**Product**
- A self-driving robot for shopping centres. It sweeps and vacuums hard floors, patrols with cameras and shows advertising on an upright screen.
- Mall operators and cleaning contractors order it from our catalogue and run it among shoppers, so their own staff must be able to look after it.

**Floor work**
- Sweep at least 240 mm wide and take in litter up to 8 mm high.
- Hold at least 4 litres of dirt.
- Wipe at least 500 mm wide, reaching 100 mm past the body on one side for wall edges.

**Driving**
- At least 0.5 m/s; climb and hold on a 1:12 ramp; cross 5 mm floor strips.
- Pass an 800 mm doorway and turn on the spot in a 1.3 m circle.
- At most 1.0 m tall and 75 kg.

**Safety**
- Stop for a person within 250 mm on damp tile. Person detection to IEC 61496 type 3.
- Stop before a stair edge.
- Hold still when power fails, yet let staff release it and push it with the key off.

**Power**
- 25.6 V nominal, 300 W mean while cleaning, 3 hours a charge.

**Must fit**
- 21.5 inch display, 268 x 476 mm picture, upright, VESA 100 mount.
- Emergency stop in a 22.3 mm hole with a 3.2 mm notch (IEC 60947-5-1).
- Our floor dock: two contacts 36 mm apart, meeting the robot 17 mm above the floor, 10 A.

**Upkeep**
- Emptying, brush change and pad change need no tool but a key.

**Making**
- 250 a year, used indoors.
- We have a general machine, sheet-metal and assembly shop with a paint line and printers. Outside firms supply castings, forgings, mouldings, formed plastics, extrusions, rubber, springs, circuit boards and woodwork.

---

### What ramp, strips and people ask of the wheels

I size the drive at the 75 kg limit and expect the robot to come out near 60 kg.

- **Ramp:** 75 × 9.81 × 0.083 = 61 N. On 170 mm tyres that is 61 × 0.085 / 2 = 2.6 N m a wheel.
- **Strip:** a 65 mm castor needs 0.63 of its load as push to climb 5 mm (17.3 / 27.5).
- **Speed:** 67 rpm on these tyres gives 0.6 m/s.
- **Energy:** 300 W for 3 h is 900 Wh.

### Choosing the layout

| Question | Chosen | Rejected, and why |
|---|---|---|
| Where is the drive axle? | Mid-body, two wheels on a 400 mm track | 300 mm farther back: the nose is then 696 mm from the axle and sweeps a 1.39 m circle |
| How do six wheels share the floor? | Four swivel castors straight on the frame, sprung drive wheels | Rigid drive wheels: with the front castors on a strip, the frame rises 5 × 270 / 455 = 3 mm at the axle, and they hang in the air |
| What turns the wheels? | Hub motors | In-line geared motors of about 150 mm each: only 221 mm lies between the wheel arms |
| How is the brush carried? | Hinged deck on gauge wheels | Fixed to the base: rear castors on a strip lift it 5 × 315 / 455 = 3.5 mm, but the bristles reach only 2 mm into the floor |
| What protects people? | Safety scanner, with a bumper behind it | Bumper alone: it has 10 mm of travel, and the stop takes about 90 mm |
| What is the skin? | 3 mm formed ABS | 1 mm steel: 7.9 kg/m² against 3.2, or about 10 kg more over some 2.2 m², and its double curves would need press tools |

### Keeping the drive wheels loaded

Each wheel sits on an arm with 10 mm of travel up and down. A 140 N spring stands straight over the axle; with the wheel's own weight the tyre carries about 185 N. The castors keep 589 − 370 = 219 N.

The motors give 5 N m rated and 12 peak. If the front castors carry all 219 N, a strip asks for 138 N, or 5.9 N m a wheel: a short peak. It also needs friction of 0.37, so a dry floor.

The arm's pivot lies 45 mm above the floor and 99 mm ahead of the axle. Braking therefore unloads a tyre by only 45/99 of its braking force. At friction 0.3 the tyre keeps 163 N, the pair brakes with 98 N, and 0.6 m/s ends in 0.6² / (2 × 1.63) = 110 mm. I expect about 130 mm once the body pitches. That is too long before stairs and down ramps, so the wheel driver allows 0.5 m/s, which ends in 130 × 0.5² / 0.6² = 90 mm.

The hollow 16 mm axle stands 54.5 mm out from the arm to the tyre's middle. Half the robot on one wheel gives 295 × 54.5 / 333 mm³ = 48 MPa in C45 steel, a sixth of its yield of about 300 MPa, which leaves room for the flats' corner and shocks. Two 6003 bearings carry the hub. The axle's bore takes the motor cable, so its clamp screws are limited to 7 N m.

A spring-applied 5 N m brake on each wheel holds the ramp without power. A console button, fed ahead of the key switch, opens both while it is held. When the main battery is flat, a reserve pack of 0.6 Ah on the electronics tray feeds the button: the brakes draw 0.9 A, so it lasts 40 minutes.

### Stopping before contact and before stairs

The scanner looks out through a slot above the bumper. Its 60 ms adds 30 mm to the stop, about 120 mm in all. Its field reaches 300 mm beyond the bumper. Two relays held by its outputs, and both bumper switches, inhibit forward drive without the computer and leave reverse free.

Six cliff sensors look down. Straight ahead, the nose pair sees an edge 148 mm before the trailing front castors reach it; at the worst angle the warning is 138 mm.

### Getting litter from floor to bin

A 64 mm roller with 271 mm of bristles turns at 1,000 rpm, driven 12:36 by a belt from a 50 W motor. Two lips close its hood. The front lip has seven notches that open to 10 mm above the floor. With the 2 mm gap they give about 2,130 mm², so three quarters of an estimated 20 l/s enters at 7 m/s.

Air passes a 38 mm hose, the bin, a pleated filter and a 150 W blower. The bin has about 6.9 litres of room under the filter (257 × 184 × 149 mm, less its corners), of which some 4.2 litres lie below the inlet (253 × 179 × 95 mm, less the corners). It climbs 3° rails, so its 3 mm of gasket squeeze comes only in the last 57 mm.

The wiping pad is 610 mm long and offset to the right. Its bar sits in open slots, and slips off if the tip catches.

### A screen for standing shoppers on a low body

Under 1.0 m, the screen's middle lies 547 mm up. Leaning it back 13.25° makes it square to an eye at 1.6 m from 4.5 m away, for 117 mm of body length. The 10 kg battery sits low, behind the axle.

### What 250 a year allows

| Pieces | Material | Process and what it asks |
|---|---|---|
| Large covers, door, bin | ABS | Vacuum forming: draft, round edges, even wall; bosses bonded in |
| Side pods, cover bosses | ABS | Injection moulding: small tools; 500 and 5,000 a year |
| Hinges, rails, deck caps, duct, hatch, mop caps | PA12 | Laser sintering: each shape differs, no tools |
| Base plate; bridges, carrier, brackets | S355 steel | Laser and folding |
| Bulkhead, shelf, fan deck | S235 steel | Laser and folding |
| Display cradle, top frame, tray | Aluminium 5052 | Laser; the first two folded |
| Uprights, cross members | Aluminium 6063 | Sawn 30 x 30 profile |
| Brush hood | Aluminium 6063 | Extrusion: one section end to end |
| Hubs, arms, clevises | Aluminium 6061 | Turning, milling |
| Axles, pins | C45 steel | Turning; the axles' flats and keyways are milled |
| Tyres | Natural rubber | Moulding |
| Slide pads, keepers | Acetal | Laser |

I buy the motors, brakes, bearings, castors, roller, blower, filter, batteries, scanner, cameras, display, computer and wheel driver.

### Cables that move

Each 8 mm motor cable hangs from the frame to its arm in a free half circle of 77 mm radius, over nine diameters. The suction hose flexes with the deck.

### Building and servicing it

Castors, brush deck and wheel arms go on the base plate first, then bumper guide and bulkhead, frame, electronics and air path. The cross member above the blower waits until the fan deck has been lowered onto the hose. The top, sides, display group, bumper shell and rear cover follow; bin, door and mop come last.

One locked rear door opens to bin, battery, main and blower fuses and an emergency charging socket. The roller comes out through a magnetic hatch on the left, after two thumb screws. Two more thumb screws free the mop. A side panel needs two screws from behind, with the door open (on the left, the hatch comes off first), slides 6 mm back and lifts off to bare the electronics.

### Check against the brief

The model that follows still lacks four changes: the rear scanners and thinner drop stops in this table, and the wider stance of the castors and the larger battery in the list under it. All must be made before release.

| Target | Verdict |
|---|---|
| Sweep 240 mm; litter 8 mm | Met by size: 271 mm; 10 mm. Pick-up to be tested |
| Dirt 4 litres | Met by size: 4.2 litres lie below the inlet. With inlet, bin rim and fan deck 50 mm lower it would be 2 litres; dirt above that may fall back into the inlet, and 4 litres would bury it |
| Wipe 500 mm, 100 mm past the body | Met: 610 mm; 114 mm past the side pod |
| 0.5 m/s | Met on the level: 0.5, the wheel driver's limit. Missed down ramps, at 0.4 for the stop below, at 0.3 with anything within 1 m, and at 0.2 in reverse: the buyer must be asked whether these will do |
| 1:12 ramp | Met on new tyres: 2.6 N m needed; 5 N m from motor and from brake. At the ramp's foot the drive wheels use 185 × 270 / 455 / 12 = 9.1 mm of their 10 mm drop, and in reverse 235 × 220 / 455 / 12 = 9.5 mm. Damp grip there, least in reverse since that too unloads the tyres, is still about 72 N against 61 N, but 0.5 mm of tyre wear uses up the drop: thinner drop stops must give more |
| 5 mm strips | Met on dry floors by working; on damp tile only with a run-up (about 111 N of grip against 138 N), to be tested; a robot stopped by a strip backs off 0.3 m and takes that run itself, since at 0.5 m/s² it reaches 0.5 m/s in 0.25 m, and brings 7.5 J to a climb of 219 × 0.005 = 1.1 J |
| 800 mm doorway; 1.3 m circle | Met: 687 mm; 1.18 m; with the castors set wider, 747 mm and 1.22 m |
| 1.0 m tall; 75 kg | Met: 889 mm; about 60 kg, to be weighed |
| Stop in 250 mm; type 3 detection | Forward on the level: about 120 mm, to be tested, with a type 3 scanner. Down a damp 1:12 ramp 0.6 m/s would miss it: (98 − 49) / 60 = 0.82 m/s² gives 0.6² / (2 × 0.82) + 0.036 = 0.26 m. Once the body pitches, only 98 × 110 / 130 = 83 N brakes, so the wheel driver, told by a tilt sensor on the control board, allows 0.4 m/s down ramps, also to be tested: (83 − 49) / 60 = 0.57 m/s² gives 0.4² / (2 × 0.57) + 0.024 = 0.16 m. In reverse type 3 is missed: only range sensors look back, at 0.2 m/s. In turns it is missed too: the scanner can't see the flanks or the mop's ends. Two more type 3 scanners, one at each rear corner, must guard both; their places and cost are to be worked out |
| Stair edge | To be tested: 138 mm of sight at the worst angle against about 90 mm of braking from 0.5 m/s, which leaves the sensors 96 ms; 0.6 m/s would take about 130 mm and leave them only 13 ms. Straight back, it is 80 mm against about 14 mm from 0.2 m/s |
| Hold without power, release with the key off | Met: springs hold the brakes shut, and the release button opens them. Without its reserve pack, a flat robot would need a charger at its door socket first |
| 25.6 V, 300 W, 3 h | 1,024 Wh less a 10% reserve runs 3.07 h at 300 W; the draw is to be tested. With 12 W more for the two rear scanners it is missed: 922 / 312 = 2.95 h |
| Display, stop button, dock | Met: 268 x 476 mm on VESA 100; 22.3 mm hole, 3.2 mm notch; contacts 36 mm apart, 17 mm up, for 10 A |
| Key-only upkeep | Met: the key frees the bin, thumb screws behind a magnetic hatch free the brush, and the pad peels off |

Of these weak spots I accept only the mop's; the others stay open:

- **Tipping:** a side push at handle height tips the robot at about 589 × 0.158 / 0.83 = 112 N, and near 94 N with the castors swung inward. A wider track would help, but with mop and pods the doorway leaves only 113 mm for it. All four castors must stand 210 mm from the middle: with them swung inward, 589 × 0.185 / 0.83 = 131 N, or 126 N for a push at the top, 0.865 m up. The usual test push is a fifth of the weight (118 N): the present stance misses it, and the wider one is still to be tried. Body, mop and cliff sensors must move out by about 30 mm a side, to 747 mm in the doorway and a 1.22 m circle; how base plate, bumper and rear skirt make room for the castors' swing is to be worked out.
- **Bumper:** its travel covers the whole stop only below about 0.1 m/s. Above that, people depend on the scanner. Whatever it misses can be struck at up to 0.5 m/s: that force must be worked out, and the bumper made deeper or softer if it can hurt.
- **Mop:** its tip sets the turning circle, so the robot must leave a wall before it turns.
- **Run time:** the reserve over 3 hours is only 2%, and the rear scanners and ageing use it up. The robot needs 41 Ah from an aged pack, or about 51 Ah from a new one that may fade to 80%; its size and place are to be worked out.

design.py (build123d, millimetres) builds the pieces and their assembly, and ends with product, the parts list, where each made piece names the folder of its shop programs. Its other words: bodies: what moves as one, the first standing still; joins: how the copies of a body hold; joints: a tree, each at 0 in the pose drawn; stops: copies that meet at the end of a range; couples: gears, screws, belts and cables; followers: pushed along until they touch; rolls: how it runs on the floor; springs: their two ends; cables: drawn only; order: each copy with the way it comes from, and how far; show: about six seconds of the product at work; along: threaded on before the wire is fixed; slings: cloth or cord fast to two bodies; bends: pressed aside as the other moves; yearly: how many are made in a year; spec: the ratings, loads, sizes and flows of such a product; drives: what moves each axis. Part 1 of 5:

FILE: design.py
"""Cleaning, patrol and signage robot. The nose points to -y; the origin is on the floor between the drive wheels."""
import math
from functools import cache

from build123d import *


MIN = (Align.CENTER, Align.CENTER, Align.MIN)
MAX = (Align.CENTER, Align.CENTER, Align.MAX)
SIDES = (1, -1)


def sin(a):
    return math.sin(math.radians(a))


def cos(a):
    return math.cos(math.radians(a))


def tan(a):
    return math.tan(math.radians(a))


def both(*points):
    """Each point, and its mirror image in x."""
    return [(side * p[0], *p[1:]) for p in points for side in SIDES]


def grid(dx, dy, at=(0, 0)):
    return [(at[0] + i * dx / 2, at[1] + j * dy / 2) for j in SIDES for i in SIDES]


def ring(radius, count, start=0):
    return [(radius * cos(start + 360 * k / count), radius * sin(start + 360 * k / count)) for k in range(count)]


# ---------------------------------------------------------------- sizes of the skin
WALL = 3  # of every cover
SEAM, BOND = 1.5, 0.15  # gap between covers; glue line inside them
DRAFT = 5
HEM_Z = 22  # lower edge of the covers
FLANK_X, RIM_X, RIM_R = 246, 234.5, 20  # side panel: flat face, inner edge and radius of its rolled rim
SPINE_X = 160  # half the width of bezel, brow and console
LEAN, FOOT_Y, FOOT_Z = 13.25, -309, 299  # display face and its lower edge
FACE_L, SCREEN_W, SCREEN_L, SCREEN_V = 511, 268, 476, 255  # bezel length; screen, and its middle up the face
CHEEK_DEPTH, CHEEK_R, CHEEK_DRAFT = 96, 54, 12
HOOD_Z, HOOD_Y, HOOD_R = 841, 8, 62  # top, rear face and rounding of cheeks and brow
RAMP, RAMP_Z, TOP_Z = 22.5, 773, 856  # the top rises at this angle from this height at y = 0
SHOULDER_R, CREST_R = 200, 280
HANDLE_Y, HANDLE_R, HANDLE_Z, HANDLE_EDGE = 342, 520, 796, 26  # rear arc of the handle, its lower edge and rounding
NECK_Y, NECK_Z, WAIST_Z, BACK_Y = 194, 730, 600, 221  # rear wall
PROUD = 7  # the side panels stand this far beyond the rear wall
WELLS, WELL_W, WELL_Z = ((84, 240), (170, 217)), 58, 830  # ends, width and floor of a hand well
CONSOLE_Y = 172  # rear seam of the console
HANDLE_SEAM, SEAM_FLOOR = 168, 840.6  # y and floor of the seam between handle and wings; it is a groove
STOP_Z = 814  # stop button, in the middle of the handle's rear face
START_AT, START_HOLE = (100, 288), 19.2
WEDGE_X, WEDGE = 122, ((14, 800), (114, 850))  # console: half width, front and rear edge of its face
KEYS, KEY_HOLE = ((48, 152), (78, 152)), 12.2  # two buttons on the ramp behind it
BAND_Y, BAND_R, BAND_CORNER, BAND_Z, BAND_CREASE, BAND_END = -378, 430, 74, 213, 274, -255
BAND_DRAFT = 4.5  # its wall leans in by so much on the way up
RANGE_X, RANGE_Z, RANGE_W = (90, 147), 246, 20  # front range sensors
BUMPER_X, BUMPER_Y, BUMPER_R, BUMPER_CORNER = 251.5, -396, 490, 70
BUMPER_STEPS = ((0, HEM_Z - 40), (0, 152), (13, 168), (50, 178))  # inset and height of its creases
BUMPER_END, BUMPER_RAKE, BUMPER_TRAVEL = -262, 6.5, 10  # rear edge at the hem, and its lean
TOE_Z, TOE_D = 138, 17  # flush range sensor in the bumper's nose
SCANNER_NOTCH = (112, -292)  # half width and front edge of the notch in the bumper's top
BLISTER, BLISTER_H = ((-122, -16), (-80, 72), (64, 72), (114, -16)), 18
FLAP_Y, FLAP_TOP, FLAP_GAP = (96, 190), 120, 0.5  # brush hatch in the left side panel
FLAP_PEGS, FLAP_MAGNETS, PEG_D, MAGNET = ((108, 110), (178, 110)), ((128, 110), (158, 110)), 6, (10, 3)
SCOOP, SCOOP_DEPTH = ((-300, 166), (-150, 172), (-128, 226), (-300, 218)), 8
LIGHT_W, LIGHT_FROM, LIGHT_TO = 20, 565, 112  # light strip: its lower end's z, its rear end's y
POD_AT, POD_TILT, POD_SIZE = (-10, 662), 28, (68, 56, 39)  # side pod: middle, lean of its long axis, half sizes
FLANK_SENSOR, SENSOR_HOLE = (196, 206), 18.5
SKIRT_X, SKIRT_Y, SKIRT_Z = 225, 325, 146  # rear skirt
DOOR_STEPS = ((209, 152, 450, 335), (213, 392, 612, 355))  # half width, bottom, top and rear face of the door's two bulges
CAMERA_V, CAMERA_PROUD, MIC_AT = 536, 1.5, (35, 521)  # up the display face
DOME_Y, CROWN_Z, BROW_TILT, CROWN_BLEND = -108, 865, 5.6, 8
CROWN = ((785, 64, 116, -8), (CROWN_Z, 50, 90, -30))  # camera pod: height, half width of its face, half width, rear end
HATCH_X, HATCH_Z = 185, (168, 598)  # opening behind the door
VENT_Z, VENT_L, VENT_W = (630, 648, 666), 160, 8
REAR_SENSORS = both((112, 102))  # range sensors in the skirt
KEY_AT, CONTROL_HOLE = (115, 48), 22.3  # key switch, up the sloping rear wall
CONTROL_NOTCH, NOTCH_AT = 3.2, (0, 11.35)  # IEC 60947-5-1: the notch, 24.1 over the hole, keeps key switch and stop button from turning
HANGER_X, ACCESS_HOLE = 150, 11  # screws that tie the rear cover's top to the handle bar; they and the side panels' screws go in through such holes
HINGE_AT, HINGE_Z, HINGE_PITCH, DOOR_SWING = (222, 232), (215, 365), 22, 100
HINGE_PIN, HINGE_BORE, HINGE_FOOT, HINGE_BACK = 45, 3.97, 4.5, 6.5  # length of the 4 mm pin, its seat, the post's foot and the block behind it
LOCK_AT, LOCK_D, LOCK_FLATS, LOCK_PLAY = (-152, 220), 19, 16, 0.1  # cam lock in a double-D hole
TETHER_AT, TETHER_W, TETHER_T, EYELET_D, EYELET_H = (40, 189), 15, 1, 5, 1.8  # the webbing that ends the door's swing

# ---------------------------------------------------------------- sizes of the inside
BASE_Z, BASE_T, SHEET = 90, 3, 2
PRESS, SLIP, END_PLAY = 0.007, 0.01, 0.2  # a seat's interference or clearance on the radius; axial play of a pair of bearings
LEAD_IN = 0.5  # chamfers of bores, spigots and forks
CLINCH = {3: (4.2, 6.3, 1.5), 4: (5.4, 7.9, 2), 5: (6.4, 8.7, 2), 6: (8.7, 11, 4)}  # self-clinching nuts: hole, diameter and height
GROMMET_HOLE = 20
DECK_Z = BASE_Z + BASE_T
PROFILE, SLOT_W, SLOT_LIP, SLOT_DEEP, CORE_D = 30, 8.2, 2.5, 9, 6.8  # 30 x 30 profile with slot 8
POST_X, FRONT_Y, REAR_Y = 200, -107, 175
POST_IN, POST_OUT = POST_X - PROFILE / 2, POST_X + PROFILE / 2
FRONT_TOP, REAR_TOP = 750, 795
FRONT_TIES, REAR_TIES, TIE_HOLE_X = (265, 735), (160, 710), 80  # heights of the cross members; the last one clears the blower by 5 mm, and lets the cradle's upper washers pass above it
BOSS_H, BOSS_WASHER, BOSS_HOLE = 26, (20, 4.3, 2), 6  # the washer bridges an upright's slot; in its hole, a boss may lie 1 mm off its place
FRONT_BRACKETS, REAR_BRACKETS, BRACKET_H, BRACKET_GAP = (190, 493), (290, 620), 36, 1  # on the side panels; the front ones stand clear, and only guide
BRACKET_TONGUE, PANEL_SLIDE = 5.5, 6  # with its two screws out, a side panel slides so far back, and lifts off
BACK_BOSSES = (*both((POST_X, 560)), (POST_X, 387), (POST_X, 193))  # as seen from behind; the hinge blocks stand opposite the last two
TRACK, WHEEL_R, TYRE_W = 400, 85, 40
HUB_R, HUB_BORE, HUB_BOLT_R = 75, 65, 70
AXLE_END, AXLE_D, AXLE_AF, AXLE_FLAT, AXLE_BORE = -89.5, 16, 14, -51.5, 9  # along the axle, from the tyre's middle
INNER_BEARING, OUTER_BEARING, STATOR_SEAT = -23, 12, 1
LEAD_Z, LEAD_D, LEAD_TILT, KEY_Z, KEY_W, KEY_L, KEY_FLOOR = -12.8, 8, 55, 6.5, 4, 8, 7.5
MOTOR_CABLE, MOTOR_CORES, AXLE_MOUTH = 8, 6, (11, 8)  # the cable with and without its sheath; seat of its bush
BRAKE_D, BRAKE_L, BRAKE_BOLTS, BRAKE_LEAD, BRAKE_BUSH = 90, 20, ring(40, 3, 30), (22, 25), 8
BRAKE_DOWELS, DOWEL, DOWEL_BORE, DISC_HOLE = ring(21, 3), (4, 12), 3.98, 4.2  # the dowels are tight in the hub cover; the brake's disc slides on them
DISC_GAP, DISC_FLOAT = 0.1, 0.5  # air on each side of the open brake's disc, and between the disc and the hub cover
ARM_X, ARM_W, ARM_Z, ARM_TAIL, ARM_EYE = 128, 35, (56, 81), -151, 13
PIVOT, PIN_D, BUSH_D, ARM_SWING = (-99, 45), 12, 14, 5.75  # the pivot lies low, so that braking lifts the wheel little; degrees for 10 mm at the wheel
CLAMP_L, CLAMP_TOP, CLAMP_BOLTS, SPIGOT_D, SPIGOT_TOP = 60, 103, grid(18, 40), 24, 116.35
CLEVIS_W, CLEVIS_L, CLEVIS_H, CLEVIS_BOLTS = 60, 40, 57, grid(49, 26)
BRIDGE_Z, BRIDGE_Y, BRIDGE_BOLTS, BUFFER_H, DROP_Y = 157, 53, grid(18, 132), 30, -142  # the torque plate swings between the bridge's legs
WHEEL_SPRING = dict(outer=32, wire=3, active_coils=7, free_length=83, fitted_length=BRIDGE_Z - CLAMP_TOP)
TAB_X, GRIPS = -24.5, ((240, 0), (205, -22), (205, 22))  # the bridge's upright tab; height and offset of its grips for motor, brake and brush
LOOP_X, LOOP_SLOT = 94, (34, 13)  # here the cables' free half circles begin; inner end and half width of the motor cable's slot in the base plate
MOTOR_GRIP, LEAD_GRIP = (14, 12.6, MOTOR_CABLE), (10, 9, 5)  # hole, its flats, and cord
CASTORS, CASTOR_D, CASTOR_TRAIL, CASTOR_BOLTS = both((158, 245), (180, -210)), 65, 25, grid(50, 50)
# Nose, rear and corner pair. The corners lie outside the track: at any angle, an edge is seen 138 mm or more before a wheel meets it; in reverse 80, for a stop of 20
CLIFFS, CLIFF_H = both((160, -333), (185, 300), (226, -300)), 22
ROLLER, ROLLER_R, ROLLER_X, DECK_X, DECK_END, DECK_R = (130, 30), 32, 137.5, 141, 150, 38  # the floor bends a new brush's tips by 2 mm
DECK_PIVOT, DECK_DROP, DECK_LIFT, MOP_PIVOT, MOP_SWING = (34, 60), 5, 12.7, (280, 60), 15
LUG_X, LUG_W, LUG_L, LUG_H, LUG_BOLTS = 46, 12, 30, 40, ((0, -9), (0, 9))
LINK_X, LINK_T = LUG_X + LUG_W / 2 + 1.8, 8  # inner face and thickness of the arms of deck and mop
BRISTLE_TWIST = 45  # of each of the four rows, from the middle to its ends; the roller comes to rest between two rows
GAUGE_X, GAUGE_D, GAUGE_W = 80, 40, 9.5  # outer face of a lug, and its wheel
GAUGE_HOLES = ((194, 20), (205, 22.5))  # the second lowers a worn brush and wiper by 1.4 and 2 mm
BELT_PITCH, BELT_TEETH, BELT_W, BELT_X, PULLEYS, PULLEY_RIMS = 3, 67, 9, 157.5, (36, 12), (39, 15)  # HTD 3M
BELT_CENTRES, BELT_RISE = 63.5, 20
HOSE_Y, HOSE_BORE, HOSE_D, HOSE_Z = 58, 38, 44, (58, 474)
CARRIER_Z, CARRIER_Y, GUIDES = 95.5, -264, both((115, -160), (115, -322))
GUIDE_D, GUIDE_H, GUIDE_SLOTS = 8, 5, (14, 8.3)  # sleeves; widths of the rear and the front slots
PAD_D, KEEPER_T = 24, 3  # acetal under and over the carrier at each guide
BUFFERS, BUFFER_D = both((45, 117)), 25  # the carrier meets them after 3 mm, when the switches have opened
SWITCHES, SWITCH_HOLES, SWITCH_Z = both((24, CARRIER_Y - 9.9)), ((-11.1, 5.15), (11.1, -5.15)), 103  # V3 microswitch
BULKHEAD_Y, BULKHEAD_X, BULKHEAD_BOLTS, BULKHEAD_LEADS = -229, 232, both((55, -214), (85, -214)), both((196, 130))
STAY_Y, STAY_Z = -246, 230  # screws of the bulkhead's stays, in its roof and in the front uprights
SEATS, SEAT_D = both((75, 111)), 7.1  # the bumper springs sit on clinched standoffs
BUMPER_SPRING = dict(outer=12, wire=0.8, active_coils=8, free_length=52, fitted_length=BULKHEAD_Y - CARRIER_Y - SHEET)  # 7 N
BLOCK_TURN, BLOCK_BOLTS = 13, both((18, 16))  # bumper blocks, round the nose
SCANNER_Y, SCANNER_W, SCANNER_BOLTS, SPEAKER_Z, SPEAKER_BOLTS = -312, 90, ring(38, 3, 90), 160, grid(53, 53)
HOLDER_BOLTS = ((105, -345), (132, -338))
BEZEL_T, DISPLAY_DEPTH, VESA, SOCKET_V = 4, 42, grid(100, 100, (0, SCREEN_V)), 150  # VESA 100
CHEEK_BOSSES, CHEEK_BOSS_DEPTH, BROW_BOLTS = (110, 350), 77, both((137, -72))
WING_BOSSES, HANDLE_BOSSES, CONSOLE_BOLTS = both((195, 25), (195, 125)), both((48, 290)), both((143, 40), (143, 140))
TOP_BOLTS = ((FRONT_Y, 665), (REAR_Y, 745), (REAR_Y, 770))
BAR_Y, BAR_BOLT_X = 265, 40  # the bar under the handle
BATTERY, BATTERY_Y, BATTERY_PLUG, STRAP_X = (260, 168, 210), 217, (80, 175), 148
CUSHION, CUSHION_GAP = (200, 36, 5), 3.5  # foam under the battery's strap, and its room
SHELF_Z = REAR_TIES[0] + PROFILE / 2
FAN_Z, FAN_Y, FAN_BOLT_Z, MOUNTS, MOUNT_H, BLOWER_CAP = 585, 150, (603, 625), ring(66, 3, 30), 15, 27
BIN_X, BIN_Y, BIN_Z, BIN_LIP, INLET_Z, INLET_D, INLET_GAP = 140, (112, 318), (400, 575), 12, 515, 34, 4.8  # 4.2 litres lie below the inlet
BIN_SLOPE, RUNNER_Y, RUNNER_W, RUNNER_TIP = 3, (118, 312), 8, 2  # the bin climbs its rails, and meets the gasket 57 mm before home
PULL_Z, PULL_BOLTS, PULL_D, PULL_H = 520, both((48, 0)), 10, 32  # its handle
PULL_SEAL, PULL_GAP = 1.5, 1.15  # rubber washers under the handle keep the bin airtight: free, and squeezed
GASKET_T, FELT_T, INLET_SEAL, FAN_SEAL = 9, 3, (60, 36, 7), (72, 46, 12)  # thicknesses before they are squeezed
RAIL_BOLTS, ELBOW_BOLTS = both((160, 130), (160, 285)), both((26, 94))
TRAY_Y, TRAY_T, TRAY_WINDOW, TRAY_BOLTS = FRONT_Y + PROFILE / 2, 3, (99, 493), both((POST_X, 320), (POST_X, 630))
BOARD, BOARD_AT, STANDOFF_H = (200, 140, 1.6), (75, 400), 9  # on the tray as seen from behind
UPPER_PLUGS = ("computer", "key", "right light", "display", "left light", "blower", "key 1", "release", "start", "stop")
LOWER_PLUGS = ("right flank", "right rear cliff", "right corner cliff", "right front cliff", "right bumper", "right outer range", "right inner range", "speaker",
               "left inner range", "left outer range", "left bumper", "left front cliff", "left corner cliff", "left rear cliff", "left flank")
INNER_PLUGS = {"battery": (-73, -41), "scanner": (35, -28)}
PLUGS = {**{name: (72 - 16 * k, 54) for k, name in enumerate(UPPER_PLUGS)}, **{name: (84 - 12 * k, -54) for k, name in enumerate(LOWER_PLUGS)}, **INNER_PLUGS,
         "supply": (-88, 38), "coil": (-88, 14), "bus": (-88, -8), "brush": (-88, -34), "left brake": (-14, -8), "right brake": (-5, -8),
         "reserve": (-86, 53), "serial": (88, 40), "audio": (88, 26), "toe range": (88, 8), "right rear range": (88, -8), "left rear range": (88, -25)}  # on the control board
BOARD_HOLES = [(x, y) for x in (-94, 0, 94) for y in (-64, 64)]
COMPUTER_AT, DRIVER_AT, CONTACTOR_AT, TAP_FUSE_AT = (70, 580), (-110, 380), (-135, 500), (-62, 500)
RESERVE_AT = (-100, 585)  # the small pack that opens the brakes of a flat robot
FUSE_X, FUSE_Y, FUSE_Z = 163, 194, (240, 500)  # the fuse panel stands behind the door, to the left of battery and bin: its middle, front face and ends
CHARGE_AT, FUSE_AT, FAN_FUSE_AT, CHARGE_HOLE = (272, 0), (340, 0), (437, 0), 20.2  # up that panel: a GX20 charging socket, and the fuses
DOCK_Y, DOCK_Z, DOCK_BOLTS = -165, 18, grid(62, 60)  # the charging block hangs between the front castors; the robot drives nose first over the dock's tongue
MOP_Y, MOP_X, MOP_BAR, MOP_TOP, MOP_CAP, MOP_CAP_WALL = 400, (-400, 212), (60, 20, 2), 78, 24, 2  # the bar reaches out on the wall side
MOP_SCREW_Z, MOP_BOLTS, RIVET_HOLE, MOP_BOSS = 92, ((15, -15), (-15, 15)), 6, 5
MOP_SOLE, MOP_RAMPS = (-15, 4), (40, 25)  # pad and caps rise at these angles before and behind their sole, and ride over a sill either way with about 10 N

FACE = Plane((0, FOOT_Y, FOOT_Z), (1, 0, 0), (0, -cos(LEAN), sin(LEAN)))  # x across, y up the display, z out of it
SLOPE = Plane((0, 0, RAMP_Z), (1, 0, 0), (0, -sin(RAMP), cos(RAMP)))  # x across, y up the ramp, z out of it
RAKE = Plane((0, BUMPER_END, HEM_Z), (1, 0, 0), (0, -cos(BUMPER_RAKE), sin(BUMPER_RAKE)))  # the bumper's rear edge
CREST_Y = (TOP_Z - RAMP_Z) / tan(RAMP)
HANDLE_AXIS = Axis((0, HANDLE_Y - HANDLE_R, 0), (0, 0, 1))


def face_y(z, depth=0):
    """y of the display face at height z, or of the plane that lies so deep behind it."""
    return FOOT_Y + (z - FOOT_Z) * tan(LEAN) + depth / cos(LEAN)


SHOULDER_Y = face_y(RAMP_Z, CHEEK_DEPTH) / (1 - tan(LEAN) * tan(RAMP))
SHOULDER = (SHOULDER_Y, RAMP_Z + SHOULDER_Y * tan(RAMP), SHOULDER_R)


# ---------------------------------------------------------------- sketch and feature helpers
def outline(*corners, inset=0):
    """A polygon through (x, y) or (x, y, corner radius), set in by so much all round."""
    with BuildSketch() as shape:
        Polygon(*[c[:2] for c in corners], align=None)
        for x, y, radius in (c for c in corners if len(c) > 2):
            fillet(shape.vertices().sort_by_distance((x, y, 0))[0], radius)
        if inset:
            offset(amount=-inset, kind=Kind.INTERSECTION)
    face = shape.face()
    return face if face.normal_at().Z > 0 else -face


def rounded(width, height, radius, at=(0, 0)):
    with BuildSketch() as shape, Locations(at):
        RectangleRounded(width, height, radius)
    return shape.face()


def symmetric(*corners):
    """An outline from the corners of its right half."""
    return outline(*corners, *[(-c[0], *c[1:]) for c in corners[::-1]])


def holes(places, d, depth=None, plane=Plane.XY):
    """Bores at (x, y) of the plane: so deep against its normal, or right through."""
    with Locations(plane), Locations(*places):
        Cylinder(d / 2, depth or 2000, align=MAX if depth else Align.CENTER, mode=Mode.SUBTRACT)


def slots(places, d, travel, depth, plane=Plane.XY):
    """Slots along the plane's y, in which a pin of this diameter has so much travel."""
    with BuildPart() as cutters:
        with BuildSketch(plane), Locations(*places):
            SlotCenterToCenter(travel, d, rotation=90)
        extrude(amount=depth)
    add(cutters.part, mode=Mode.SUBTRACT)


def posts(places, d, height, plane=Plane.XY):
    with Locations(plane), Locations(*places):
        Cylinder(d / 2, abs(height), align=MIN if height > 0 else MAX)


def block(xs, ys, zs, mode=Mode.ADD):
    """A box between two values of each coordinate."""
    with Locations(tuple(sum(pair) / 2 for pair in (xs, ys, zs))):
        Box(*(abs(b - a) for a, b in (xs, ys, zs)), mode=mode)


def mirrored(part):
    with BuildPart() as other:
        add(part.mirror(Plane.YZ))
    return other.part


def disc(d, z0, z1, mode=Mode.ADD):
    with Locations((0, 0, (z0 + z1) / 2)):
        Cylinder(d / 2, abs(z1 - z0), mode=mode)


def prism(plane, shape, start, end, mode=Mode.ADD):
    """The shape, drawn on the plane, between two distances from it."""
    with BuildPart() as part:
        with BuildSketch(plane.offset(start)):
            add(shape)
        extrude(amount=end - start)
    add(part.part, mode=mode)


def turned(*profile):
    """A body turned about z from its (radius, z) outline."""
    with BuildPart() as part:
        with BuildSketch(Plane.XZ):
            add(outline(*profile))
        revolve(axis=Axis.Z)
    return part.part


def strip(plane, path, t, start, end):
    """Bent sheet of thickness t whose middle runs along the path; the inside radius is one thickness."""
    points = [Vector(p) for p in path]
    ways = [(b - a).normalized() for a, b in zip(points, points[1:])]
    left, right = [], []
    for point, before, after in zip(points, [ways[0], *ways], [*ways, ways[-1]]):
        mitre = (before + after).rotate(Axis.Z, 90) * (t / 2 / (1 + before.dot(after)))
        turn = before.cross(after).Z
        for edge, side in ((left, 1), (right, -1)):
            edge.append((*tuple(point + mitre * side)[:2], *([t if turn * side > 0 else 2 * t] if abs(turn) > 1e-6 else [])))
    prism(plane, outline(*left, *right[::-1]), start, end)


def rear_plane(y):
    """Faces the rear; its x is the robot's -x, its y the height."""
    return Plane((0, y, 0), (-1, 0, 0), (0, 1, 0))


def level(z):
    return Plane.XY.offset(z)


def pad(plane, shape, height, taper, radius=0):
    """A drafted boss on the plane, with its upper edge rounded."""
    with BuildPart() as boss:
        with BuildSketch(plane):
            add(shape)
        extrude(amount=height, taper=taper)
        if radius:
            fillet(boss.faces().sort_by(Axis(plane.origin, plane.z_dir))[-1].edges(), radius)
    return boss.part


# ---------------------------------------------------------------- the skin: each form is the outside (w = 0) or the inside (w = WALL)
def flank_outline(inset=0):
    """The edge of the side panel's rim, before its front and lower edges are trimmed."""
    tip = HANDLE_AXIS.position.Y + math.sqrt(HANDLE_R**2 - RIM_X**2)
    return outline((-290, -30, 30), (BACK_Y + PROUD, -30, 30), (BACK_Y + PROUD, WAIST_Z, 300), (NECK_Y + PROUD - 3, NECK_Z, 45), (tip + 4, HANDLE_Z, 26),
                   (tip - 2, TOP_Z, 26),
                   (CREST_Y, TOP_Z, CREST_R), SHOULDER, (face_y(FOOT_Z, CHEEK_DEPTH), FOOT_Z, 34), (-290, FOOT_Z, 30), inset=inset)


@cache
def flank_form(w):
    roll = RIM_R - math.sqrt(RIM_R**2 - (RIM_R - FLANK_X + RIM_X) ** 2)
    with BuildPart() as form:
        add(pad(Plane.YZ.offset(FLANK_X - RIM_R - 5), flank_outline(w - roll), RIM_R + 5 - w, 0, RIM_R - w))
        add(pad(Plane.YZ.offset(FLANK_X - w - 1), outline(*[(*p, 30) for p in BLISTER], inset=w * tan(22.5)), BLISTER_H + 1, 45, 9 - w))
        add(pad(Plane((FLANK_X - w + 1, 0, 0), (0, -1, 0), (-1, 0, 0)), outline(*[(-y, z, 20) for y, z in SCOOP], inset=-w * tan(17.5)), SCOOP_DEPTH + 1, 55),
            mode=Mode.SUBTRACT)
    return form.part


def flap_outline(inset=0, hem=HEM_Z):
    front, rear = FLAP_Y[0] + inset, FLAP_Y[1] - inset
    return outline((front, hem), (rear, hem), (rear, FLAP_TOP - inset, 6 - inset), (front, FLAP_TOP - inset, 6 - inset))


def flank_trim():
    """What the router leaves of the side panel: the seams to band and bumper, and the end of the scanner slot."""
    rake = BUMPER_END + 3 + (BUMPER_STEPS[1][1] - 6 - HEM_Z) * tan(BUMPER_RAKE)
    return outline((BUMPER_END + 3, HEM_Z), (400, HEM_Z), (400, 900), (BAND_END + SEAM, 900), (BAND_END + SEAM, BAND_Z), (-230, BAND_Z, 5),
                   (-230, BUMPER_STEPS[1][1] - 6, 5), (rake, BUMPER_STEPS[1][1] - 6))


def light_outline(outer, inner, ends=0):
    """A band along the shoulder of the side panel, between two distances from its edge."""
    with BuildSketch() as band:
        add(flank_outline(outer))
        add(flank_outline(inner), mode=Mode.SUBTRACT)
        low, rear = (face_y(LIGHT_FROM, CHEEK_DEPTH), LIGHT_FROM), (LIGHT_TO, RAMP_Z + LIGHT_TO * tan(RAMP))
        with Locations(Location(low, -LEAN)), Locations((0, -ends)):
            Rectangle(900, 900, align=(Align.CENTER, Align.MIN), mode=Mode.INTERSECT)
        with Locations(Location(rear, RAMP)), Locations((ends, 0)):
            Rectangle(500, 900, align=(Align.MAX, Align.CENTER), mode=Mode.INTERSECT)
    return band.faces().sort_by_distance((*SHOULDER[:2], 0))[0]


def light_notch():
    return light_outline(-4, LIGHT_W + 0.3, 0.8)


POD = Plane((FLANK_X, *POD_AT), (0, -sin(POD_TILT), cos(POD_TILT)), (1, 0, 0))  # x up the side pod, y toward its window, z outward
POD_SCREWS, POD_LEAD, EYE_SCREWS = ((46, -12), (-46, -12), (0, -38)), (0, 16), both((24, 16))


@cache
def flank_panel():
    with BuildPart() as panel:
        add(flank_form(0))
        add(flank_form(WALL), mode=Mode.SUBTRACT)
        with BuildSketch(Plane.YZ.offset(RIM_X)):
            add(flank_trim())
            add(light_notch(), mode=Mode.SUBTRACT)
        extrude(amount=40, mode=Mode.INTERSECT)
        holes([*POD_SCREWS, *EYE_SCREWS], 3.4, plane=POD)
        holes([POD_LEAD], 14, plane=POD)
        holes([FLANK_SENSOR], SENSOR_HOLE, plane=Plane.YZ)
    return panel.part


def make_left_side_panel():
    with BuildPart() as panel:
        add(flank_panel())
        prism(Plane.YZ, flap_outline(hem=0), RIM_X, FLANK_X + 5, Mode.SUBTRACT)
    return panel.part


def make_right_side_panel():
    return mirrored(flank_panel())


FLANGE_X = FLANK_X - WALL - 1  # outer face of the base plate's flanges


def make_brush_hatch():
    """Two pegs place it on the base plate's flange and two magnets hold it; its ribs bear under the plate. A finger under its hem pulls it off."""
    inner, (front, rear) = FLANK_X - WALL, FLAP_Y
    with BuildPart() as hatch:
        prism(Plane.YZ, flap_outline(FLAP_GAP), inner, FLANK_X)
        prism(Plane.YZ, flap_outline(2, DECK_Z + 5), FLANGE_X, inner)
        for y in (front + 2, rear - 5):
            prism(Plane.XZ, outline((inner, HEM_Z + 15), (inner, BASE_Z - 0.3), (inner - 20, BASE_Z - 0.3), (inner - 20, BASE_Z - 6)), -y - 3, -y)
        posts(FLAP_PEGS, PEG_D, -5, Plane.YZ.offset(FLANGE_X))
        chamfer(hatch.edges().filter_by(GeomType.CIRCLE).group_by(Axis.X)[0], 2 * LEAD_IN)
        holes(FLAP_MAGNETS, MAGNET[0] + 0.2, MAGNET[1], Plane.YZ.offset(FLANGE_X + MAGNET[1]))
    return hatch.part


def hood_outline(inset=0):
    return outline((face_y(180), 180, HOOD_R), (HOOD_Y, 180, HOOD_R), (HOOD_Y, HOOD_Z, HOOD_R), (face_y(HOOD_Z), HOOD_Z, HOOD_R), inset=inset)


def under_hood(gap):
    """All that lies behind the cheek's seam and under the ramp, seen from the side."""
    return outline((face_y(100, CHEEK_DEPTH), 100), (CREST_Y, 100), (CREST_Y, TOP_Z), SHOULDER, inset=-gap)


@cache
def cheek_form(w):
    start = SPINE_X - 10
    return pad(Plane.YZ.offset(start), hood_outline(w / cos(CHEEK_DRAFT) - 10 * tan(CHEEK_DRAFT)), RIM_X - SEAM - start - w, CHEEK_DRAFT, CHEEK_R - w)


def cheek_trim():
    with BuildSketch() as keep:
        with Locations((-400, FOOT_Z + SEAM)):
            Rectangle(500, 600, align=Align.MIN)
        add(under_hood(SEAM), mode=Mode.SUBTRACT)
    return keep.face()


def make_left_cheek():
    with BuildPart() as cheek:
        add(cheek_form(0))
        add(cheek_form(WALL), mode=Mode.SUBTRACT)
        with BuildSketch(Plane.YZ.offset(SPINE_X + 1)):
            add(cheek_trim())
        extrude(amount=100, mode=Mode.INTERSECT)
    return cheek.part


def make_right_cheek():
    return mirrored(make_left_cheek())


TOP_FRONT = -52  # the top cover's wings run in under the cheeks


def ramp_outline(inset=0):
    return outline((face_y(600, CHEEK_DEPTH), 600), (450, 600), (450, TOP_Z), (CREST_Y, TOP_Z, CREST_R), SHOULDER, inset=inset)


@cache
def top_form(w):
    with BuildPart() as form:
        with BuildSketch(Plane.YZ):
            lean, axis = tan(DRAFT), HANDLE_AXIS.position.Y
            rear = HANDLE_Y - w / cos(DRAFT)
            add(outline((axis, 700), (rear + (HANDLE_Z - 700) * lean, 700), (rear - (TOP_Z - w - HANDLE_Z) * lean, TOP_Z - w, HANDLE_EDGE - w), (axis, TOP_Z - w)))
        revolve(axis=HANDLE_AXIS)
        with BuildSketch(Plane.YZ):
            add(outline((-800, 650), (400, 650), (400, 900), (-800, 900)))
            add(ramp_outline(w), mode=Mode.SUBTRACT)
        extrude(amount=600, both=True, mode=Mode.SUBTRACT)
        block((-RIM_X - 20, RIM_X + 20), (-200, 400), (700, 900), Mode.INTERSECT)
        for a, b in zip(both(WELLS[0]), both(WELLS[1])):
            with BuildSketch(mode=Mode.PRIVATE) as well:
                SlotCenterPoint((Vector(a) + Vector(b)) / 2, b, WELL_W - 12 + 2 * w * tan(39))
            with BuildSketch(Plane.XY.offset(WELL_Z - w)):
                add(well.sketch)
            extrude(amount=40, taper=-12, mode=Mode.SUBTRACT)
        rims = [e for f in form.faces() if f.center().Z > WELL_Z + 5 and f.normal_at().Z > 0.5 for e in f.edges()
                if abs(e.center().X) < 215 and 180 < e.center().Y < 290 and e.length < 200 and abs(e.tangent_at().X) < 0.9999]
        fillet(list(set(rims)), 7 - w)
    return form.part


def top_notch():
    return outline(*both((SPINE_X + 1, -100)), *both((SPINE_X + 1, CONSOLE_Y + 1, 10))[::-1])


HANDLE_BACK = Plane((0, HANDLE_Y - (STOP_Z - HANDLE_Z) * tan(DRAFT), STOP_Z), (-1, 0, 0), (0, cos(DRAFT), sin(DRAFT)))


def control_hole(at, plane):
    holes([at], CONTROL_HOLE, 10, plane.offset(2))
    holes(shifted([NOTCH_AT], at), CONTROL_NOTCH, 10, plane.offset(2))


def make_top_cover():
    with BuildPart() as cover:
        add(top_form(0))
        add(top_form(WALL), mode=Mode.SUBTRACT)
        block((SEAM - RIM_X, RIM_X - SEAM), (TOP_FRONT, 400), (700, 900), Mode.INTERSECT)
        block((-300, 300), (CREST_Y, 400), (600, HANDLE_Z), Mode.SUBTRACT)
        with BuildSketch(Plane.XY.offset(700)):
            add(top_notch())
        extrude(amount=200, mode=Mode.SUBTRACT)
        block((-RIM_X, RIM_X), (HANDLE_SEAM - SEAM / 2, HANDLE_SEAM + SEAM / 2), (SEAM_FLOOR, TOP_Z), Mode.SUBTRACT)
        holes([START_AT], START_HOLE)
        control_hole((0, 0), HANDLE_BACK)
    return cover.part


def nose_outline(half, nose, radius, corner, end, inset=0, splay=0):
    """A plan with an arc for its nose and round corners; its sides run back to y = end, splayed by so many degrees."""
    with BuildSketch() as plan:
        with BuildLine():
            edge = nose + radius - math.sqrt(radius**2 - half**2)
            wide = half + (end - edge) * tan(splay)
            ThreePointArc((-half, edge), (0, nose), (half, edge))
            Polyline((half, edge), (wide, end), (-wide, end), (-half, edge))
        make_face()
        fillet(plan.vertices().group_by(Axis.Y)[0], corner)
        if inset:
            offset(amount=-inset, kind=Kind.INTERSECTION)
    return plan.face()


@cache
def band_form(w):
    face = (FLANK_X - 3, BAND_Y + BAND_DRAFT, BAND_R, BAND_CORNER, BAND_END + 50)
    top = (RIM_X - 2, FOOT_Y + 12, 9000, 62, BAND_END + 50)
    low = BAND_Z - 20
    with BuildPart() as form:
        for z, plan, inset in ((low, face, 0.3 * w - BAND_DRAFT), (BAND_CREASE - 0.77 * w, face, 0.7 * w), (FOOT_Z + 6 - 0.77 * w, top, 0.7 * w)):
            with BuildSketch(Plane.XY.offset(z)):
                add(nose_outline(*plan, inset))
        loft(ruled=True)
        if w:  # the upright wall keeps its thickness up to the crease
            add(pad(Plane.XY.offset(low), nose_outline(*face, w - BAND_DRAFT), 120, math.degrees(math.atan2(BAND_DRAFT, BAND_CREASE - low))), mode=Mode.INTERSECT)
        else:
            fillet([e for e in form.edges() if abs(e.center().Z - BAND_CREASE) < 0.01 and e.center().Y < BAND_END + 49], WALL + 0.5)
    return form.part


RANGE_AT = both(*[(x, RANGE_Z) for x in RANGE_X])


def range_opening(x, z):
    return rounded(RANGE_W + 1, RANGE_W + 1, 5, (x, z))


def make_sensor_band():
    with BuildPart() as band:
        add(band_form(0))
        add(band_form(WALL), mode=Mode.SUBTRACT)
        block((-300, 300), (-400, BAND_END), (BAND_Z, FOOT_Z), Mode.INTERSECT)
        with BuildSketch(Plane.XZ):
            add([range_opening(*at) for at in RANGE_AT])
        extrude(amount=400, mode=Mode.SUBTRACT)
    return band.part


def bumper_plan(inset):
    return nose_outline(BUMPER_X - 2.5, BUMPER_Y, BUMPER_R, BUMPER_CORNER, -150, inset, 2)


@cache
def bumper_form(w):
    steps = outline(*BUMPER_STEPS, (200, BUMPER_STEPS[-1][1]), (200, BUMPER_STEPS[0][1]), inset=w)
    creases = sorted((v.X, v.Y) for v in steps.vertices() if v.X < 100 and v.Y > 100)
    with BuildPart() as form:
        with BuildSketch(Plane.XY.offset(HEM_Z - 25)):
            add(bumper_plan(w))
        extrude(amount=creases[0][1] - HEM_Z + 25)
        for (inset, z), (next_inset, next_z) in zip(creases, creases[1:]):
            with BuildSketch(Plane.XY.offset(z)):
                add(bumper_plan(inset))
            extrude(amount=next_z - z, taper=math.degrees(math.atan2(next_inset - inset, next_z - z)))
        fillet([e for e in form.edges() if any(abs(e.center().Z - z) < 0.01 for _, z in creases[:2]) and e.center().Y < -190], 9 - w)
    return form.part


def scanner_notch():
    half, front = SCANNER_NOTCH
    return rounded(2 * half, 80, 9, (0, front + 40))


def make_bumper_shell():
    with BuildPart() as shell:
        add(bumper_form(0))
        add(bumper_form(WALL), mode=Mode.SUBTRACT)
        split(bisect_by=RAKE)
        split(bisect_by=Plane.XY.offset(HEM_Z))
        prism(level(BUMPER_STEPS[-1][1]), scanner_notch(), -2 * WALL, 1, Mode.SUBTRACT)
        holes([(0, TOE_Z)], SENSOR_HOLE, plane=Plane.XZ)
    return shell.part


def bulge(half, z0, z1, y, w):
    """A drafted bulge from the rear wall out to y."""
    sunk = 10
    shape = outline(*[(x, z, 38) for x, z in ((-half, z0), (half, z0), (half, z1), (-half, z1))], inset=w - sunk * tan(DRAFT))
    return pad(rear_plane(BACK_Y - sunk), shape, y - w - BACK_Y + sunk, DRAFT, 20 - w)


@cache
def rear_form(w):
    axis = HANDLE_AXIS.position.Y
    with BuildPart() as form:
        with BuildSketch(Plane.YZ):
            add(outline((axis - 50, 665), (axis + 368, 665), (HANDLE_Y - 2 + 20 / tan(40), HANDLE_Z + 20), (axis - 50, HANDLE_Z + 20), inset=w))
            split(bisect_by=Plane.YZ.offset(axis))
        revolve(axis=HANDLE_AXIS)
        with BuildSketch(Plane.YZ):
            add(outline((100, -30), (BACK_Y, -30), (BACK_Y, WAIST_Z, 290), (NECK_Y, NECK_Z), (NECK_Y, HANDLE_Z + 10), (100, HANDLE_Z + 10), inset=w))
        extrude(amount=RIM_X + 20, both=True)
        add(bulge(SKIRT_X, -50, SKIRT_Z, SKIRT_Y, w))
        add(pad(rear_plane(NECK_Y - 18), outline(*both((RIM_X + 14, HEM_Z - 14)), *both((RIM_X + 14, HANDLE_Z + 9))[::-1]), 200, 2), mode=Mode.INTERSECT)
    return form.part


NECK_LEAN = math.degrees(math.atan2(BACK_Y - NECK_Y, NECK_Z - WAIST_Z))
CONTROLS = Plane((0, BACK_Y, WAIST_Z), (-1, 0, 0), (0, cos(NECK_LEAN), sin(NECK_LEAN)))
POST_SCREWS = [(-HINGE_AT[0] - 2, z + side * HINGE_PITCH) for z in HINGE_Z for side in SIDES]
BACK_SCREWS = [*BACK_BOSSES, *[(-POST_X, z) for _, z in POST_SCREWS]]
HANGERS, PANEL_SCREWS = both((HANGER_X, BAR_Y)), both(*[(POST_X, z) for z in REAR_BRACKETS])


def rear_openings():
    """Hatch, vents and the slots of the mop arms."""
    with BuildSketch() as openings:
        with Locations((0, sum(HATCH_Z) / 2)):
            RectangleRounded(2 * HATCH_X, HATCH_Z[1] - HATCH_Z[0], 10)
        with Locations(*[(0, z) for z in VENT_Z]):
            SlotOverall(VENT_L, VENT_W)
        with Locations(*both((LINK_X + LINK_T / 2, 56))):
            SlotOverall(100, 14, rotation=90)
    return openings.sketch


def make_rear_cover():
    with BuildPart() as cover:
        add(rear_form(0))
        add(rear_form(WALL), mode=Mode.SUBTRACT)
        block((SEAM - RIM_X, RIM_X - SEAM), (NECK_Y - 10, 400), (HEM_Z, HANDLE_Z - SEAM), Mode.INTERSECT)
        prism(rear_plane(0), rear_openings(), 0, 400, Mode.SUBTRACT)
        holes(BACK_SCREWS, 4.5, plane=rear_plane(0))
        holes(POST_SCREWS, 3.4, plane=rear_plane(0))
        holes(REAR_SENSORS, SENSOR_HOLE, plane=rear_plane(0))
        holes(PANEL_SCREWS, ACCESS_HOLE, plane=rear_plane(0))
        control_hole(KEY_AT, CONTROLS)
        holes(HANGERS, ACCESS_HOLE, HANDLE_Z - NECK_Z, level(HANDLE_Z))
    return cover.part


@cache
def door_form(w):
    with BuildPart() as form:
        for step in DOOR_STEPS:
            add(bulge(*step, w))
    return form.part


DOOR_SIDE = Plane((DOOR_STEPS[0][0], BACK_Y, 0), (-sin(DRAFT), cos(DRAFT), 0), (cos(DRAFT), sin(DRAFT), 0))  # x to the rear, y up
LEAF_HOLES = (26, 42)
LEAF_SCREWS = [(x, z) for z in HINGE_Z for x in LEAF_HOLES]


def lock_section(more=0):
    with BuildSketch() as section:
        Circle(LOCK_D / 2 + more)
        Rectangle(LOCK_FLATS + 2 * more, 2 * LOCK_D, mode=Mode.INTERSECT)
        fillet(section.vertices().filter_by(lambda v: abs(v.Y) > 1), 1.5 + more)
    return section.face()


def lock_hole():
    return Pos(-LOCK_AT[0], LOCK_AT[1]) * lock_section(LOCK_PLAY)


def make_service_door():
    with BuildPart() as door:
        add(door_form(0))
        add(door_form(WALL), mode=Mode.SUBTRACT)
        split(bisect_by=rear_plane(BACK_Y + 3.5))
        prism(rear_plane(0), lock_hole(), 0, 400, Mode.SUBTRACT)
        holes([(-TETHER_AT[0], TETHER_AT[1])], 4.5, plane=rear_plane(0))
        holes(LEAF_SCREWS, 3.4, 10, DOOR_SIDE.offset(2))
    return door.part


def crown_outline(z, nose, half, rear, inset):
    front = face_y(z, -CAMERA_PROUD)
    side = [(nose, front, 14), (half, front + 0.75 * (half - nose), 20), (half, rear - 40, 30), (nose, rear, 30)]
    return outline(*side, *[(-x, y, r) for x, y, r in side[::-1]], inset=inset)


BROW_CUT = Plane(FACE.from_local_coords((0, FACE_L + SEAM, 0)), (1, 0, 0), (0, sin(BROW_TILT), cos(BROW_TILT)))
LENS = FACE.offset(CAMERA_PROUD)
CAMERA_HOLE, MIC_HOLE = 30.5, 5


@cache
def brow_form(w):
    with BuildPart() as form:
        for z, *sizes in CROWN:
            with BuildSketch(level(z)):
                add(crown_outline(z, *sizes, w / cos(LEAN)))
        loft(ruled=True)
        if w:
            split(bisect_by=level(CROWN_Z - w), keep=Keep.BOTTOM)
        fillet(form.faces().sort_by(Axis.Z)[-1].edges(), 8 - w)
        pod = form.part.shell()
        prism(Plane.YZ, hood_outline(w), -SPINE_X - 10, SPINE_X + 10)
        split(bisect_by=BROW_CUT.offset(-9))
        hood = Plane.YZ * hood_outline(w).outer_wire()
        foot = [e for e in form.edges() if pod.distance_to(e @ 0.5) < 0.01 and hood.distance_to((0, (e @ 0.5).Y, (e @ 0.5).Z)) < 0.01]
        fillet(foot, CROWN_BLEND + w)
    return form.part


def make_camera_brow():
    """The middle of the hood, with the camera pod blended into it."""
    with BuildPart() as brow:
        add(brow_form(0))
        add(brow_form(WALL), mode=Mode.SUBTRACT)
        split(bisect_by=BROW_CUT)
        block((-SPINE_X, SPINE_X), (-300, 100), (700, 900), Mode.INTERSECT)
        holes([MIC_AT], MIC_HOLE, 10, LENS.offset(2))
        holes([(0, CAMERA_V)], CAMERA_HOLE, 10, LENS.offset(2))
        holes([(0, DOME_Y)], CAMERA_HOLE, 10, level(CROWN_Z))
    return brow.part


def make_display_bezel():
    with BuildPart() as bezel:
        with BuildSketch():
            with Locations((0, (FACE_L + SEAM) / 2)):
                RectangleRounded(2 * SPINE_X, FACE_L - SEAM, 1)
            with Locations((0, SCREEN_V)):
                Rectangle(SCREEN_W + 2, SCREEN_L + 2, mode=Mode.SUBTRACT)
        extrude(amount=-BEZEL_T)
    return bezel.part


WEDGE_SLOPE = math.degrees(math.atan2(WEDGE[1][1] - WEDGE[0][1], WEDGE[1][0] - WEDGE[0][0]))
DESK = Plane((0, (WEDGE[0][0] + WEDGE[1][0]) / 2, (WEDGE[0][1] + WEDGE[1][1]) / 2), (1, 0, 0), (0, -sin(WEDGE_SLOPE), cos(WEDGE_SLOPE)))
PANEL = (154, 86)  # active area of the 7 inch touch panel


@cache
def console_form(w):
    (front, low), (rear, high) = WEDGE
    foot = 750
    with BuildPart() as form:
        prism(Plane.YZ, outline((front - 3.5, foot), (rear + 27, foot), (rear, high), (front, low), inset=w), -SPINE_X, SPINE_X)
        prism(Plane.XZ, outline(*both((WEDGE_X + 6, foot - 20)), *both((WEDGE_X - 6, high + 20))[::-1], inset=w), -200, 200, Mode.INTERSECT)
        fillet([e for e in form.edges() if e.center().Z > foot + 10], 6 - w)
        prism(Plane.YZ, ramp_outline(w), -SPINE_X - 10, SPINE_X + 10)
        block((-200, 200), (-10, CONSOLE_Y + 10), (foot + 5, 900), Mode.INTERSECT)
    return form.part


def panel_window():
    return rounded(PANEL[0] + 1, PANEL[1] + 1, 4.5)


def console_outline():
    """On the desk's plane; only its sides, rear edge and corners cut."""
    rear = DESK.to_local_coords(Vector(0, CONSOLE_Y - 1, RAMP_Z + CONSOLE_Y * tan(RAMP))).Y
    return outline(*both((SPINE_X, -100)), *both((SPINE_X, round(rear), 10))[::-1])


def make_console():
    with BuildPart() as console:
        add(console_form(0))
        add(console_form(WALL), mode=Mode.SUBTRACT)
        prism(DESK, console_outline(), -50, 10, Mode.INTERSECT)
        block((-200, 200), (-200, HOOD_Y + SEAM), (600, 900), Mode.SUBTRACT)
        holes(KEYS, KEY_HOLE, 10, SLOPE.offset(2))
        prism(DESK, panel_window(), -5, 5, Mode.SUBTRACT)
    return console.part


def pod_form(w):
    """A dome over an oval: an ellipse turned about its long axis, which lies inside the flank."""
    long, wide, high = POD_SIZE
    radius = (wide**2 + high**2) / (2 * high)
    with BuildPart() as form:
        with BuildSketch(level(high - radius)):
            Ellipse(long * radius / wide - w, radius - w)
            split(bisect_by=Plane.XZ)
        revolve(axis=Axis((0, 0, high - radius), (1, 0, 0)))
        split(bisect_by=level(-w))
    return form.part

def make_side_pod():
    with BuildPart() as pod:
        add(pod_form(0))
        add(pod_form(WALL), mode=Mode.SUBTRACT)
        with Locations(*POD_SCREWS):
            Cone(3, 3.5, 28, align=MIN)
        add(pod_form(0), mode=Mode.INTERSECT)
        with Locations(*POD_SCREWS):
            Cone(1.16, 1, 17, align=MIN, mode=Mode.SUBTRACT)
        prism(Plane.XZ, outline((-41, -5), (41, -5), (33, 25, 12), (-33, 25, 12)), -70, -12, Mode.SUBTRACT)
    return pod.part


LIGHT_T, LIGHT_LAP, LIGHT_BEVEL = 12, 10, 8


def make_left_light_diffuser():
    with BuildPart() as lens:
        prism(Plane.YZ, light_outline(0, LIGHT_W), RIM_X, RIM_X + LIGHT_T)
        rim = lens.faces().sort_by(Axis.X)[-1].edges()
        edge = Plane.YZ.offset(RIM_X + LIGHT_T) * flank_outline().outer_wire()
        chamfer([e for e in rim if edge.distance_to(e @ 0.5) < 0.01], LIGHT_BEVEL)
        prism(Plane.YZ, light_outline(LIGHT_W, LIGHT_W + LIGHT_LAP), RIM_X, FLANK_X - WALL - BOND)
    return lens.part


def make_right_light_diffuser():
    return mirrored(make_left_light_diffuser())


BOSS_FOOT, BOSS_POST, BOSS_BORE, BOSS_SEAT, BOSS_L = 26, 12, 5, 9, BOSS_H - BOND


def make_cover_boss():
    """Cemented inside a cover at z = 0, on the pins of a jig that holds the cover by its trimmed edge; its far end takes an M4 insert."""
    with BuildPart() as boss:
        add(turned((BOSS_BORE / 2 + 0.7, 0), (BOSS_FOOT / 2, 0), (BOSS_FOOT / 2 - 0.1, 2.5), (BOSS_POST / 2 + 0.5, 2.5, 1.5), (BOSS_POST / 2, BOSS_L),
                   (BOSS_BORE / 2 + 0.04, BOSS_L), (BOSS_BORE / 2 - 0.04, BOSS_L - BOSS_SEAT), (BOSS_BORE / 2 + 0.5, BOSS_L - BOSS_SEAT - 1)))
    return boss.part


def make_panel_bracket():
    """Its foot is bonded inside a side panel, on a jig; its two tongues enter the slot in an upright's rear face, which is y = 0."""
    middle, foot, edge = SHEET / 2, FLANK_X - WALL - BOND - SHEET / 2 - POST_X, BRACKET_H / 2 + 1.5 * SHEET
    with BuildPart() as bracket:
        strip(Plane.YZ, [(-BRACKET_TONGUE, -edge), (middle, -edge), (middle, edge), (-BRACKET_TONGUE, edge)], SHEET, 0.2 - SLOT_W / 2, SLOT_W / 2 - 0.2)
        chamfer(bracket.edges().filter_by(Axis.Z).group_by(Axis.Y)[0], 2 * LEAD_IN)
        strip(Plane.XY, [(-12, middle), (foot, middle), (foot, -32)], SHEET, -BRACKET_H / 2, BRACKET_H / 2)
        holes([(0, 0)], 4.5, plane=rear_plane(0))
    return bracket.part


def make_left_sensor_holder():
    """Bonded inside the band: two sleeves for the range sensors, and two feet on the slot's roof."""
    roof = BAND_Z + SHEET
    with BuildPart() as holder:
        add(band_form(WALL))
        add(band_form(2 * WALL), mode=Mode.SUBTRACT)
        block((RANGE_X[0] - 18, RANGE_X[1] + 18), (-400, -320), (roof, RANGE_Z + 16), Mode.INTERSECT)
        for x in RANGE_X:
            block((x - 13, x + 13), (-400, range_y(x) + 24), (RANGE_Z - 13, RANGE_Z + 13))
        for x, y in HOLDER_BOLTS:
            block((x - 5, x + 5), (-400, y + 5), (roof, roof + 16))
        add(band_form(WALL), mode=Mode.INTERSECT)
        holes(HOLDER_BOLTS, 2.8, 14, level(roof + 14))
        with BuildSketch(Plane.XZ), Locations(*[(x, RANGE_Z) for x in RANGE_X]):
            RectangleRounded(RANGE_W + 2 * BOND, RANGE_W + 2 * BOND, 4.5 + BOND)
        extrude(amount=400, mode=Mode.SUBTRACT)
    return holder.part


def make_right_sensor_holder():
    return mirrored(make_left_sensor_holder())


def range_y(x):
    """y of a range sensor's face, just inside the band."""
    return BAND_Y + BAND_DRAFT + BAND_R - math.sqrt(BAND_R**2 - x**2)


NOSE_AXIS = (0, BUMPER_Y + BUMPER_R, 0)
BLOCKS = [Pos(NOSE_AXIS) * Rot(0, 0, side * BLOCK_TURN) * Pos(0, WALL - BUMPER_R, CARRIER_Z + SHEET) for side in SIDES]


def make_bumper_block():
    """Bonded inside the bumper's nose, which passes through its origin."""
    radius = BUMPER_R - WALL
    with BuildPart() as foot:
        block((-32, 32), (-2, 8), (0, 46))
        holes([(0, radius)], 2 * (radius - 4))
        for x, y in BLOCK_BOLTS:
            prism(Plane.YZ, outline((0, 0), (y + 6, 0), (y + 6, 16), (0, 44)), x - 5, x + 5)
        with Locations((0, radius, 0)):
            Cylinder(radius, 200, rotation=(0, 0, 90), mode=Mode.INTERSECT)
        holes(BLOCK_BOLTS, 2.8, 14, level(14))
    return foot.part


def make_hinge_post():
    """On the rear wall (y = -11); the door's pin stands on its z axis, at the hinge's distance from the wall."""
    out = HINGE_AT[1] - BACK_Y
    with BuildPart() as post:
        block((-6, 9), (-out, HINGE_FOOT - out), (-HINGE_PITCH - 6, HINGE_PITCH + 6))
        for side in SIDES:
            prism(Plane.XY, outline((-6, -out), (9, -out), (6, 6, 5), (-6, 6, 5)), side * 9.3, side * (HINGE_PITCH + 6))
        holes([(0, 0)], HINGE_BORE, HINGE_PIN, level(HINGE_PITCH + 6))
        holes([(-2, side * HINGE_PITCH) for side in SIDES], 2.3, 7.5, rear_plane(7.5 - out))
    return post.part


def make_hinge_block():
    """Behind the rear wall, under a hinge post: it leads the door's load into the rear upright."""
    wall, foot, middle = BACK_Y - WALL - HINGE_AT[1], REAR_Y + PROFILE / 2 - HINGE_AT[1], POST_X - HINGE_AT[0]
    with BuildPart() as backing:
        block((middle - 13, 9), (wall - HINGE_BACK, wall), (-HINGE_PITCH - 6, HINGE_PITCH + 6))
        for side in SIDES:
            prism(level(side * HINGE_PITCH), outline((middle - 13, foot), (middle + 13, foot), (middle + 19, wall - HINGE_BACK), (middle - 13, wall - HINGE_BACK)), -6, 6)
        for x, d in ((middle, 5), (2, 3.4)):
            holes([(-x, side * HINGE_PITCH) for side in SIDES], d, plane=rear_plane(0))
    return backing.part


def make_hinge_leaf():
    side = Plane(DOOR_SIDE.origin - Vector(*HINGE_AT), DOOR_SIDE.x_dir, DOOR_SIDE.z_dir)
    with BuildPart() as leaf:
        disc(12, -9, 9)
        prism(Plane.XY, outline((0, 0), (4, 4), (-0.5, 14), (-8.5, 13), (-5.5, 0)), -9, 9)
        with Locations(side), Locations((8, 0, 0)):
            Box(LEAF_HOLES[1] - 1, 18, 9, align=(Align.MIN, Align.CENTER, Align.MIN))
        holes([(0, 0)], 4.4)
        holes([(x, 0) for x in LEAF_HOLES], 2.3, 7.5, side.offset(7.5))
    return leaf.part


CONTACT, CONTACT_BOLTS, CONTACTS, CONTACT_SEAT = (54, 16, 5), ((0, 18), (0, -18)), both((18, 0)), 4
